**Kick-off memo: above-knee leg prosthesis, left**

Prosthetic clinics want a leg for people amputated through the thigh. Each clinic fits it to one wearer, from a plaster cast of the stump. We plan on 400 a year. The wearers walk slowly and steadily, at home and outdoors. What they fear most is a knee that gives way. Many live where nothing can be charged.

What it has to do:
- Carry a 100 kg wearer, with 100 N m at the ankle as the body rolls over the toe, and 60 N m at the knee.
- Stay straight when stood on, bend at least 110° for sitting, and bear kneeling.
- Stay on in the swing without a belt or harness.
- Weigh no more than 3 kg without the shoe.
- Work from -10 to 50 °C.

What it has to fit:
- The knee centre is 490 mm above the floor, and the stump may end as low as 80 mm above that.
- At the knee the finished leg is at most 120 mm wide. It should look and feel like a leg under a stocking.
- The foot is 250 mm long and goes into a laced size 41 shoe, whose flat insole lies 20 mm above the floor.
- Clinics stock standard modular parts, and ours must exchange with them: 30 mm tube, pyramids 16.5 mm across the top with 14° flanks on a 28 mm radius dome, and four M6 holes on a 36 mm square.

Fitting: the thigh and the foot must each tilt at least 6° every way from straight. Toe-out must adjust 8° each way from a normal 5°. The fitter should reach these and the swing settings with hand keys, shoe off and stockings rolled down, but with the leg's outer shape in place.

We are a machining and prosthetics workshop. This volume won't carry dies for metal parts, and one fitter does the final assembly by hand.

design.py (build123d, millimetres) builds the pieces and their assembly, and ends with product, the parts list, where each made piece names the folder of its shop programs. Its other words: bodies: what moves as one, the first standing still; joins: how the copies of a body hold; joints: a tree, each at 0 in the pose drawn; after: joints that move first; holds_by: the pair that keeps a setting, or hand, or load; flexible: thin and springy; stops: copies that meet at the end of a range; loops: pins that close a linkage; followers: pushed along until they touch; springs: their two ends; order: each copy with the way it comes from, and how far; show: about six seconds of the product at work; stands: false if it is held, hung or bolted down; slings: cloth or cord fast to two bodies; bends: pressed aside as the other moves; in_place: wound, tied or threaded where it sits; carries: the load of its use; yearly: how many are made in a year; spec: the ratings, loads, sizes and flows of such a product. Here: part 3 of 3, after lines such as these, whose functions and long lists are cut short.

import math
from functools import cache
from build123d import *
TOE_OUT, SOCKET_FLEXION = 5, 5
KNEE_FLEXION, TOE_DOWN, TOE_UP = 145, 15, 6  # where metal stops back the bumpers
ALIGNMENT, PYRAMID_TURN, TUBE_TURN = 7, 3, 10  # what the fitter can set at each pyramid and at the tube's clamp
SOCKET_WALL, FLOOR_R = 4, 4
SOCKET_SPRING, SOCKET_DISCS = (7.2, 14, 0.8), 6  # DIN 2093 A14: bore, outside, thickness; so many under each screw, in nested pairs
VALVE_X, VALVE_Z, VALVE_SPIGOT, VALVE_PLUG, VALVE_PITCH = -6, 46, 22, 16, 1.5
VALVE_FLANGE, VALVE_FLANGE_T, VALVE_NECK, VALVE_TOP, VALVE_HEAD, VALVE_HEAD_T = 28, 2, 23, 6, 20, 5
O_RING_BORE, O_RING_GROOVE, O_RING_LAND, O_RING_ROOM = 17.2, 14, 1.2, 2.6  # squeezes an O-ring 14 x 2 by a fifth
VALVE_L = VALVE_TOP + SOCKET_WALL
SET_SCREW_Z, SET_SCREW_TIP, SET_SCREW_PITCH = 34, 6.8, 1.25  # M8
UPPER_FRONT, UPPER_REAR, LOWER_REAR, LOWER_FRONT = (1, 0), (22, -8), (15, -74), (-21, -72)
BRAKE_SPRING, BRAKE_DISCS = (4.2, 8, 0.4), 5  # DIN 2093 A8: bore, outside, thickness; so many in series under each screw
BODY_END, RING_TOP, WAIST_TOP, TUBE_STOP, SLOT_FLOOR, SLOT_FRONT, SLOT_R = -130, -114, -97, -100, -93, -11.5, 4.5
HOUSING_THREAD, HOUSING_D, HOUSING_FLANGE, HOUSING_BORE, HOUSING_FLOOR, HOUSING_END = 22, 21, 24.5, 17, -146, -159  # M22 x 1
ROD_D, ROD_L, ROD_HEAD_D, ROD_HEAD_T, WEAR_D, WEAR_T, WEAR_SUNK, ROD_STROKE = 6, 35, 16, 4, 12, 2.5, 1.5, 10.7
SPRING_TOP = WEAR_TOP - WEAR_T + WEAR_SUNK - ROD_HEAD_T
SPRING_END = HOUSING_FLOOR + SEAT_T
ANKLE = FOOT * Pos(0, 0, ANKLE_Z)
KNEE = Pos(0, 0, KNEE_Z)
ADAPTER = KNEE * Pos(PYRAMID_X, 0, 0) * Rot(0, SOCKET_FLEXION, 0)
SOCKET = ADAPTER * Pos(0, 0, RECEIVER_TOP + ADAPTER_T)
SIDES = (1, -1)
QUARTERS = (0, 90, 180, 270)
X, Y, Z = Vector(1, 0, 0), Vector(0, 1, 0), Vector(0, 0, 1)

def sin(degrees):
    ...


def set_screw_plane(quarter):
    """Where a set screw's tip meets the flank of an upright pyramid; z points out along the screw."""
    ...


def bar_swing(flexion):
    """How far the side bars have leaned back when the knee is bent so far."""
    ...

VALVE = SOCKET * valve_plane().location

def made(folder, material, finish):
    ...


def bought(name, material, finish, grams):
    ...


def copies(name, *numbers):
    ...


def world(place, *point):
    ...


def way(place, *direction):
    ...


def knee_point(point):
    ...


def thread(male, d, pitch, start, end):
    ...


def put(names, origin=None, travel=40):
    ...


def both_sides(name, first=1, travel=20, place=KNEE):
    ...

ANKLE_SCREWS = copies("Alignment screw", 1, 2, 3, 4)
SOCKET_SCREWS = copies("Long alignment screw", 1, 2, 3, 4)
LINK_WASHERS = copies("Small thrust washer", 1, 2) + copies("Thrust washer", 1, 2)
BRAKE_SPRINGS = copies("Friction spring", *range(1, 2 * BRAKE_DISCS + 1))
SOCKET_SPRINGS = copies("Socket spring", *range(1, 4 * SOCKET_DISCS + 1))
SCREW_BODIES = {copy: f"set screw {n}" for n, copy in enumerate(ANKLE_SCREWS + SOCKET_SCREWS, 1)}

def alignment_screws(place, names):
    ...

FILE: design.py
def alignment(name, on, moves, place, pyramid, names, tilted=0):
    """Four set screws lock a receiver on its pyramid; only when they are backed off does it rock on its dome, or lift off it."""
    screws = {SCREW_BODIES[copy]: place * set_screw_plane(q).location for copy, q in zip(names, QUARTERS)}
    backed_off = 360 * math.ceil(SET_SCREW_Z * sin(ALIGNMENT + tilted) / SET_SCREW_PITCH + 0.5)
    ball = {"name": name, "type": "ball", "on": on, "moves": moves, "at": world(place), "axis": [0, 0, 1],
            "range": {"tilt": [-ALIGNMENT - tilted, ALIGNMENT - tilted], "lean": [-ALIGNMENT, ALIGNMENT], "turn": [-PYRAMID_TURN, PYRAMID_TURN]},
            "holds_by": [names[0], pyramid], "after": dict.fromkeys(screws, backed_off), "lifts_off": True}
    # A screw's range ends where it frees the pyramid; with the stocking rolled off it comes right out
    return [ball, *[{"name": each, "type": "screw", "on": moves, "moves": each, "at": world(at), "axis": way(at, 0, 0, 1),
                     "pitch": SET_SCREW_PITCH, "range": [0, backed_off]} for each, at in screws.items()]]


def bend(flexion):
    """The knee joint's value, which is counted from the side bars, for a flexion of thigh against shin."""
    return round(flexion - bar_swing(flexion), 1)


ALLOY, ANODISED, PLATED, STAINLESS = "aluminium 7075-T6", "anodised aluminium", "nickel steel", "stainless steel"
FLESH, THIGH_TAN, SHIN_TAN, WHITE = "#d9ae88 foam", "#b88c62 fabric", "#a27142 fabric", "#ecebe8 leather"
SNEAKER, BAND = "sneaker, left, size 41", "elastic thigh band with knitted welt and strap"

UP, DOWN, BACK, FRONT = (0, 0, 1), (0, 0, -1), (1, 0, 0), (-1, 0, 0)
SOCKET_UP, SOCKET_DOWN, VALVE_OUT = way(SOCKET, 0, 0, 1), way(SOCKET, 0, 0, -1), way(VALVE, 0, 0, 1)
SHOE = {"Shoe outsole": bought(SNEAKER, "rubber", "#77685c rubber", 105), "Shoe midsole": bought(SNEAKER, "foam", "#e2e0df foam", 125),
        "Shoe insole": bought(SNEAKER, "foam", "grey foam", 5), "Shoe upper": bought(SNEAKER, "leather", WHITE, 95),
        "Shoe tongue": bought(SNEAKER, "leather", WHITE, 8), "Shoe tongue lining": bought(SNEAKER, "fabric", "#8d8c86 fabric", 2),
        "Shoe heel tab": bought(SNEAKER, "leather", WHITE, 0.3),
        "Shoe toe cap": bought(SNEAKER, "leather", "#b4b1a0 leather", 6), "Shoe heel counter": bought(SNEAKER, "leather", "#b0a59a leather", 4),
        "Shoe collar pad": bought(SNEAKER, "leather", "#5c5b57 leather", 4), "Shoe eyestay": bought(SNEAKER, "leather", WHITE, 1),
        **{f"Shoe {side} {part}": bought(SNEAKER, "leather", finish, 1) for side in ("outer", "inner")
           for part, finish in (("strap", "#e3b49a leather"), ("piping", "#1e1c1b leather"), ("panel", WHITE))},
        "Shoe loop": bought(SNEAKER, "fabric", "#e0400c fabric", 0.3), "Shoe eyelet": bought(SNEAKER, "ABS", "white plastic", 0.1),
        "Shoe lace": bought(SNEAKER, "fabric", "#f1f0e6 fabric", 6), "Shoe lace tag": bought(SNEAKER, "zinc", "#38342c paint", 2)}
SHOE_TOP = [f"{name}-1" for name, piece in SHOE.items() if piece["material"] == "leather"] + [
    "Shoe tongue lining-1", "Shoe lace-1", *copies("Shoe loop", 1, 2, 3, 4, 5, 6), *copies("Shoe eyelet", 5, 6)]
ALIGNED = {"toe-out": 0, **{f"ankle alignment.{turn}": 0 for turn in ("tilt", "lean", "turn")}}

# The leg is passive: it has no supply, motor, sensor or cable. The wearer's hip drives knee and ankle through the socket.
# Both alignments and the toe-out are set once by the fitter, and stay locked. Every steel screw goes in with thread lock; in N m:
# pyramid bolt 30, alignment screws 15, clamp bolt 12, axle screws 5; on their springs, foot bolt 9 and socket screws 2.
# The friction screws are set 0.8 of a turn past touching, and then to the wearer's gait. Pivots are greased.
product = {
    "name": "Above-knee leg prosthesis",
    "yearly": 400,
    "pieces": {
        "Socket": made("socket", "PP", "#d0d0c5 plastic"),
        "Socket base": made("socket_base", "PP", "#d0d0c5 plastic"),
        "Socket plate": made("socket_plate", "aluminium 6061-T6", ANODISED),
        "Plate O-ring": {"bought": "ORING 9x1.5"},
        "End pad": made("end_pad", "foam", "white foam"),
        "Socket adapter": made("socket_adapter", "titanium grade 5", "titanium"),  # 6Al-4V
        "Socket screw": {"bought": "ISO7380 M6x20"},
        "Socket spring": bought("disc spring DIN 2093 A14, 14x7.2x0.8", "spring steel", "blackened steel", 0.7),
        "Alignment screw": {"bought": "ISO4026 M8x18"},
        "Long alignment screw": {"bought": "ISO4026 M8x20"},
        "Valve seat": made("valve_seat", "PP", "white plastic") | {"threads": [
            thread(False, VALVE_PLUG, VALVE_PITCH, Z * (VALVE_TOP - O_RING_LAND - O_RING_ROOM), Z * -SOCKET_WALL)]},
        "Valve body": made("valve_body", "acetal (POM)", "white plastic") | {"threads": [
            thread(True, VALVE_PLUG, VALVE_PITCH, Z * (-O_RING_LAND - O_RING_ROOM), Z * -VALVE_L)]},
        "Valve O-ring": {"bought": "ORING 14x2"},
        "Valve flap": bought("silicone umbrella valve 11 mm", "silicone", "white rubber", 0.1),
        "Pyramid": made("pyramid", "alloy steel 42CrMo4", PLATED),  # all 42CrMo4 is cut from stock tempered to 30 HRC
        "Pyramid bolt": {"bought": "ISO4762 M10x20"},
        "Pyramid washer": bought("washer ISO 7092 M10", "steel", "zinc steel", 2),
        "Knee head": made("knee_head", ALLOY, ANODISED),
        "Rear link": made("rear_link", ALLOY, ANODISED),
        "Outer side bar": made("outer_side_bar", ALLOY, "#2f7d4f anodised aluminium"),
        "Inner side bar": made("inner_side_bar", ALLOY, "#2f7d4f anodised aluminium"),
        "Knee cap": made("knee_cap", "PA12", "#b88c62 plastic"),
        "Knee cap screw": {"bought": "ISO10642 M4x8"},
        "Knee body": made("knee_body", ALLOY, ANODISED) | {"threads": [thread(False, HOUSING_THREAD, 1, Z * TUBE_STOP, Z * SLOT_FLOOR)]},
        "Front axle": made("front_axle", "bearing steel 100Cr6", "steel"),  # the needles run on it, at 60 HRC
        "Upper axle": made("upper_axle", "bearing steel 100Cr6", "steel"),
        "Lower axle": made("lower_axle", "stainless steel 420", STAINLESS),
        "Axle screw": {"bought": "ISO10642 M5x12"},
        "Axle set screw": {"bought": "ISO4026 M5x6"},
        "Front bearing": bought("drawn cup needle bearing HK1010", "steel", "steel", 4.1),
        "Rear bearing": bought("drawn cup needle bearing HK0810", "steel", "steel", 3),
        "Bearing spacer": made("bearing_spacer", "aluminium 6061-T6", "aluminium"),
        "Friction bush": made("friction_bush", "phosphor bronze", "bronze"),
        "Friction screw": {"bought": "ISO4762 M4x12"},
        "Friction spring": bought("disc spring DIN 2093 A8, 8x4.2x0.4", "spring steel", "blackened steel", 0.1) | {"flexible": True},
        "Thrust washer": bought("PTFE thrust washer 10x18x1", "PTFE", "white plastic", 0.4),
        "Small thrust washer": bought("PTFE thrust washer 8x16x1", "PTFE", "white plastic", 0.3),
        "Axle cap": made("axle_cap", "acetal (POM)", "black plastic"),
        "C-ring": bought("retaining ring DIN 472 16x1", "spring steel", "blackened steel", 0.6) | {"flexible": True},
        "Stop screw": {"bought": "ISO4026 M10x10"},
        "Stop plate": made("stop_plate", "stainless steel 303", STAINLESS),
        "Extension bumper": made("extension_bumper", "TPU", "#c9a23a rubber"),  # 60 Shore D
        "Flexion bumper": made("flexion_bumper", "TPU", "#c9a23a rubber"),
        "Clamp bolt": {"bought": "ISO4762 M6x20"},
        "Spring housing": made("spring_housing", "aluminium 6061-T6",
                               "#2f7d4f anodised aluminium") | {"threads": [thread(True, HOUSING_THREAD, 1, Z * SLOT_FLOOR, Z * (TUBE_STOP + 2))]},
        "Spring adjuster": {"bought": "ISO4762 M8x20"},
        "Spring seat": made("spring_seat", "acetal (POM)", "white plastic"),
        "Seat O-ring": {"bought": "ORING 13.3x2"},
        "Spring rod": made("spring_rod", "stainless steel 303", STAINLESS),
        "Wear pad": made("wear_pad", "acetal (POM)", "white plastic"),
        "Extension spring": made("extension_spring", "spring steel", "blackened steel"),
        "Tube": made("tube", "aluminium 6061-T6", ANODISED),
        "Tube connector": made("tube_connector", "titanium grade 2", "titanium"),
        "Ankle rocker": made("ankle_rocker", "alloy steel 42CrMo4", PLATED),
        "Ankle fork": made("ankle_fork", "titanium grade 5", "titanium"),  # 6Al-4V
        "Ankle bush": made("ankle_bush", "phosphor bronze", "bronze"),
        "Ankle pin": bought("hardened dowel pin ISO 8734 10x35", "steel", "steel", 21),
        "Toe bumper": made("toe_bumper", "TPU", "#c9a23a rubber"),  # 60 Shore D: 100 N m of roll-over at 4.4 degrees, 135 before the stop
        "Heel bumper": made("heel_bumper", "TPU", "#b5342b rubber"),  # 90 Shore A: 60 N m of heel strike at 11 degrees, 90 before the stop
        "Foot bolt": {"bought": "ISO4762 M10x25"},
        "Foot spring": bought("disc spring 28x10.2x1.25, 2.25 high when free", "spring steel", "blackened steel", 5.1),
        "Foot washer": bought("extra large washer ISO 7094 M10", "steel", "zinc steel", 19),
        "Keel": made("keel", "maple", "maple"),
        "Toe strip": made("toe_strip", "rubber NR", "black rubber"),  # fabric-reinforced belting
        "Strip screw": {"bought": "WOOD 3x16"},
        "Foot upper": made("foot_upper", "foam", FLESH),
        "Heel wedge": made("heel_wedge", "foam", FLESH),
        "Foot sole": made("foot_sole", "foam", FLESH),
        "Sole plug": made("sole_plug", "foam", FLESH),
        "Shin cover": made("shin_cover", "foam", "#b88c62 foam"),
        "Thigh cover": made("thigh_cover", "foam", "#b88c62 foam"),
        "Shin stocking": bought("cosmetic stocking, knee length", "fabric", SHIN_TAN, 18),
        "Thigh stocking": bought("cosmetic stocking, thigh sleeve", "fabric", THIGH_TAN, 22),
        "Thigh band": bought(BAND, "fabric", "#cbbb8e fabric", 18),
        "Band welt": bought(BAND, "fabric", "#9c855c fabric", 5),
        "Band strap": bought(BAND, "fabric", "#a9805a fabric", 1),
        **SHOE,
    },
    "bodies": {
        "foot": ["Keel-1"],
        "rocker": ["Ankle rocker-1", "Ankle pin-1"],
        "shin": ["Tube connector-1", "Tube-1", "Shin cover-1", "Shin stocking-1", "Thigh stocking-1"],
        **{name: [copy] for copy, name in SCREW_BODIES.items()},
        "knee body": ["Knee body-1", "Clamp bolt-1", "Lower axle-1", *copies("Axle set screw", 1, 2), *copies("Axle cap", 1, 2), *copies("C-ring", 1, 2),
                      *copies("Front bearing", 3, 4), "Bearing spacer-2", "Spring housing-1", "Spring adjuster-1", "Spring seat-1", "Seat O-ring-1"],
        "side bars": ["Outer side bar-1", "Inner side bar-1", *copies("Front axle", 1, 2), *copies("Axle screw", 1, 2, 3, 4),
                      *copies("Thrust washer", 3, 4, 5, 6), "Knee cap-1", *copies("Knee cap screw", 1, 2)],
        "rear link": ["Rear link-1", *copies("Friction bush", 1, 2), *copies("Friction screw", 1, 2), "Extension bumper-1", "Stop screw-1",
                      "Upper axle-1", "Axle set screw-3", *LINK_WASHERS, *BRAKE_SPRINGS, "Stop plate-1"],
        "spring rod": ["Spring rod-1", "Wear pad-1", "Extension spring-1"],
        "knee head": ["Knee head-1", *copies("Front bearing", 1, 2), "Bearing spacer-1", *copies("Rear bearing", 1, 2),
                      *copies("Flexion bumper", 1, 2), "Pyramid-1", "Pyramid washer-1", "Pyramid bolt-1"],
        "thigh": ["Socket adapter-1", *copies("Socket screw", 1, 2, 3, 4), *SOCKET_SPRINGS, "Socket-1", "Socket base-1",
                  "Socket plate-1", *copies("Plate O-ring", 1, 2, 3, 4), "End pad-1", "Valve seat-1", "Valve body-1",
                  "Valve O-ring-1", "Valve flap-1", "Thigh cover-1", "Thigh band-1", "Band welt-1", "Band strap-1"],
    },
    "joins": [
        ["Keel-1", "Foot upper-1", "glue"], ["Heel wedge-1", "Foot upper-1", "glue"], ["Foot sole-1", "Foot upper-1", "glue"],
        ["Heel wedge-1", "Foot sole-1", "glue"], ["Toe strip-1", "Foot upper-1", "glue"], ["Toe strip-1", "Foot sole-1", "glue"],
        ["Sole plug-1", "Foot sole-1", "press"],
        ["Shoe insole-1", "Foot sole-1", "press"],  # it is the lace that draws the sneaker tight on the foot
        *[[bush, "Ankle fork-1", "press"] for bush in copies("Ankle bush", 1, 2)], ["Ankle pin-1", "Ankle rocker-1", "press"],
        ["Toe bumper-1", "Ankle fork-1", "glue"], ["Heel bumper-1", "Ankle fork-1", "glue"],
        ["Tube-1", "Tube connector-1", "press"],  # home on its shoulder, with retaining compound
        *[[bearing, "Knee head-1", "press"] for bearing in copies("Front bearing", 1, 2) + copies("Rear bearing", 1, 2)],
        *[[bearing, "Knee body-1", "press"] for bearing in copies("Front bearing", 3, 4)],
        *[[ring_, "Knee body-1", "snap"] for ring_ in copies("C-ring", 1, 2)],
        *[["Rear link-1", bush, "clamp"] for bush in copies("Friction bush", 1, 2)],
        *[[washer, "Rear link-1", "press"] for washer in LINK_WASHERS],
        ["Extension bumper-1", "Rear link-1", "press"], *[[bumper, "Knee head-1", "press"] for bumper in copies("Flexion bumper", 1, 2)],
        ["Wear pad-1", "Spring rod-1", "press"], ["End pad-1", "Socket plate-1", "glue"], ["Valve flap-1", "Valve body-1", "snap"],
        ["Valve seat-1", "Socket-1", "weld"], ["Socket base-1", "Socket-1", "weld"],
        *[[seal, "Socket base-1", "press"] for seal in copies("Plate O-ring", 1, 2, 3, 4)],  # squeezed between boss and base
        ["Shin cover-1", "Tube connector-1", "press"], ["Thigh cover-1", "Socket-1", "press"],
        # Stockings and band hold by their own stretch, and are drawn at their stretched size
        ["Shin stocking-1", "Shin cover-1", "press"], ["Shin stocking-1", "Foot upper-1", "press"], ["Band welt-1", "Socket-1", "press"],
        ["Thigh stocking-1", "Shin cover-1", "press"], ["Thigh stocking-1", "Thigh cover-1", "press"],
    ],
    "joints": [
        {"name": "ankle", "type": "hinge", "on": "foot", "moves": "rocker", "at": world(ANKLE), "axis": way(ANKLE, 0, 1, 0), "range": [-TOE_UP, TOE_DOWN],
         "holds_by": ["Heel bumper-1", "Ankle rocker-1"]},
        *alignment("ankle alignment", "rocker", "shin", ANKLE, "Ankle rocker-1", ANKLE_SCREWS),
        # A slack clamp turns all round on the tube; the range is what the shin cover leaves
        {"name": "toe-out", "type": "hinge", "on": "shin", "moves": "knee body", "at": world(KNEE, 0, 0, TUBE_STOP), "axis": [0, 0, 1],
         "range": [-TUBE_TURN, TUBE_TURN], "holds_by": ["Knee body-1", "Tube-1"]},
        {"name": "side bars", "type": "hinge", "on": "knee body", "moves": "side bars", "at": knee_point(LOWER_FRONT), "axis": [0, 1, 0]},
        # 145 degrees of flexion: the head turns 133.5 on the side bars, and these lean back by the rest. From 125 on, the covers' foam is squeezed.
        {"name": "knee", "type": "hinge", "on": "side bars", "moves": "knee head", "at": knee_point(UPPER_FRONT), "axis": [0, 1, 0],
         "range": [0, bend(KNEE_FLEXION)], "after": ALIGNED},
        {"name": "rear link", "type": "hinge", "on": "knee body", "moves": "rear link", "at": knee_point(LOWER_REAR), "axis": [0, 1, 0]},
        {"name": "spring rod", "type": "slide", "on": "knee body", "moves": "spring rod", "at": world(KNEE, 0, 0, SPRING_TOP), "axis": [0, 0, 1],
         "range": [-ROD_STROKE, 0]},
        *alignment("socket alignment", "knee head", "thigh", ADAPTER, "Pyramid-1", SOCKET_SCREWS, SOCKET_FLEXION),
    ],
    "loops": [{"between": ["rear link", "knee head"], "at": knee_point(UPPER_REAR), "axis": [0, 1, 0]}],
    "followers": [{"joint": "spring rod", "between": ["Wear pad-1", "Rear link-1"], "toward": 1}],
    "springs": [{"copy": "Extension spring-1", "from": ["knee body", world(KNEE, 0, 0, SPRING_END)], "to": ["spring rod", world(KNEE, 0, 0, SPRING_TOP)]}],
    "stops": [{"joint": "knee", "at": 0, "between": ["Knee head-1", "Extension bumper-1"]},
              {"joint": "knee", "at": bend(KNEE_FLEXION), "between": ["Knee head-1", "Rear link-1"]},
              *[{"joint": "ankle", "at": end, "between": ["Ankle rocker-1", "Ankle fork-1"]} for end in (-TOE_UP, TOE_DOWN)]],
    "bends": [["Heel bumper-1", "Ankle rocker-1"], ["Toe bumper-1", "Ankle rocker-1"],
              *[[bumper, "Rear link-1"] for bumper in copies("Flexion bumper", 1, 2)],
              *[["Thigh stocking-1", name] for name in ("Knee cap-1", "Long alignment screw-3")]],
    "slings": [["Thigh stocking-1", "shin", "thigh"], ["Shin stocking-1", "foot", "shin"]],
    "order": [
        {"group": "ankle", "steps": [
            put("Ankle fork-1"),
            *[{"put": [f"Ankle bush-{k + 1}"], "path": [way(ANKLE, 0, -side * 8.5, 0), [0, 0, 30]]} for k, side in enumerate(SIDES)],
            put(["Toe bumper-1", "Heel bumper-1"], UP), put("Ankle rocker-1", UP), put("Ankle pin-1", way(ANKLE, 0, 1, 0))]},
        {"group": "head", "steps": [
            put("Knee head-1"), put("Bearing spacer-1", Y, 45), *both_sides("Front bearing"), *both_sides("Rear bearing"),
            put(copies("Flexion bumper", 1, 2), BACK, 30), put("Pyramid-1", UP), put("Pyramid washer-1", DOWN),
            put("Pyramid bolt-1", DOWN, 60)]},
        {"group": "link", "steps": [
            put("Rear link-1"), *both_sides("Friction bush"), *[put(BRAKE_SPRINGS[2 * k:2 * k + 2], BACK, 20) for k in range(BRAKE_DISCS)],
            put(copies("Friction screw", 1, 2), BACK, 20), put("Stop screw-1", BACK, 20), put("Stop plate-1", FRONT, 20),
            put("Extension bumper-1", FRONT, 20), *both_sides("Thrust washer"), *both_sides("Small thrust washer")]},
        # Each front axle is gripped while its first screw is driven; the inner bar then keeps both from turning.
        {"group": "bar", "steps": [
            put("Inner side bar-1"), put(copies("Front axle", 1, 2), -Y, 20), put(copies("Axle screw", 1, 3), Y, 20),
            put(copies("Thrust washer", 3, 5), -Y, 60)]},
        {"group": "seat", "steps": [put("Spring seat-1"), put("Seat O-ring-1", DOWN, 10)]},
        {"group": "cartridge", "steps": [
            put("Spring housing-1"), put("Spring adjuster-1", DOWN, 20), put("@seat", UP, 50), put("Extension spring-1", UP), put("Spring rod-1", UP),
            put("Wear pad-1", UP, 10)]},
        {"group": "valve", "steps": [put("Valve body-1"), put("Valve flap-1", VALVE_OUT, 10), put("Valve O-ring-1", way(VALVE, 0, 0, -1), 10)]},
        {"group": "socket", "steps": [
            put("Socket-1"), put("Socket base-1", SOCKET_DOWN, 10), put("Valve seat-1", VALVE_OUT, 30), put("Socket plate-1", SOCKET_UP, 400),
            put(copies("Plate O-ring", 1, 2, 3, 4), SOCKET_DOWN, 10), put("Socket adapter-1", SOCKET_DOWN),
            *[put(SOCKET_SPRINGS[4 * k:4 * k + 4], SOCKET_DOWN) for k in range(SOCKET_DISCS)],
            put(copies("Socket screw", 1, 2, 3, 4), SOCKET_DOWN),
            put("End pad-1", SOCKET_UP, 400)]},
        {"group": "thigh", "steps": [
            put("Knee body-1"), put("Bearing spacer-2", Y, 45), *both_sides("Front bearing", 3), put("@link", UP),
            put("Lower axle-1", Y, 50), put(copies("Axle set screw", 1, 2), BACK, 10),
            *both_sides("Axle cap"), *both_sides("C-ring"),
            put("@head", UP), put("Upper axle-1", Y, 55), put("Axle set screw-3", BACK, 10),
            put("@bar", Y, 60), put(copies("Thrust washer", 4, 6), -Y, 20), put("Outer side bar-1", -Y, 20), put(copies("Axle screw", 2, 4), -Y, 20),
            put("Knee cap-1", FRONT, 50), *both_sides("Knee cap screw"),
            put("@cartridge", DOWN, 60), put("@socket", SOCKET_UP), *alignment_screws(ADAPTER, SOCKET_SCREWS), put("Thigh cover-1", DOWN, 420),
            put("@valve", VALVE_OUT, 30)]},
        put("Foot upper-1"), put("Keel-1", DOWN, 50), put("Toe strip-1", DOWN, 10), put(copies("Strip screw", 1, 2), DOWN, 20),
        put("Heel wedge-1", DOWN), put("Foot sole-1", DOWN, 10),
        put("@ankle", UP, 60), put("Foot washer-1", DOWN), put("Foot spring-1", DOWN), put("Foot spring-2", DOWN), put("Foot bolt-1", DOWN, 60),
        put("Sole plug-1", DOWN, 15),
        {"group": "tube", "steps": [put("Tube connector-1"), put("Tube-1", UP)]},
        put("@tube", UP), *alignment_screws(ANKLE, ANKLE_SCREWS), put("Shin cover-1", UP, 300),
        put("@thigh", UP, 150), put("Clamp bolt-1", Y, 70),
        {"put": ["Shin stocking-1"], "in_place": "opened"}, {"put": ["Thigh stocking-1"], "in_place": "opened"},
        {"put": ["Band welt-1", "Thigh band-1", "Band strap-1"], "in_place": "opened"},
        # The sneaker comes in one piece, is pulled on and laced
        put(["Shoe insole-1", "Shoe midsole-1", "Shoe outsole-1"], DOWN), {"put": SHOE_TOP, "in_place": "tied"}, put("Shoe lace tag-1", UP, 10),
        put(copies("Shoe eyelet", 1, 3), Y, 10), put(copies("Shoe eyelet", 2, 4), -Y, 10),
    ],
    "show": [{"move": {"ankle": ankle, "knee": bend(flexion), **ALIGNED}, "seconds": seconds}
             for ankle, flexion, seconds in ((11, 0, 0.7), (-4.5, 0, 1), (-4.5, 60, 0.8), (0, 0, 0.8), (-4.5, 95, 1.5), (0, 0, 1.2))],
    "carries": [{"on": ["Socket-1"], "newtons": 1000}],
    "stands": False,  # it hangs on the wearer's stump
    "spec": {"grams": 3370,
             "celsius": [-10, 50],
             "loads": [{"joint": "ankle", "newton_metres": 100}, {"joint": "knee", "newton_metres": 60}]},  # 100 kg rolling over the toe
}
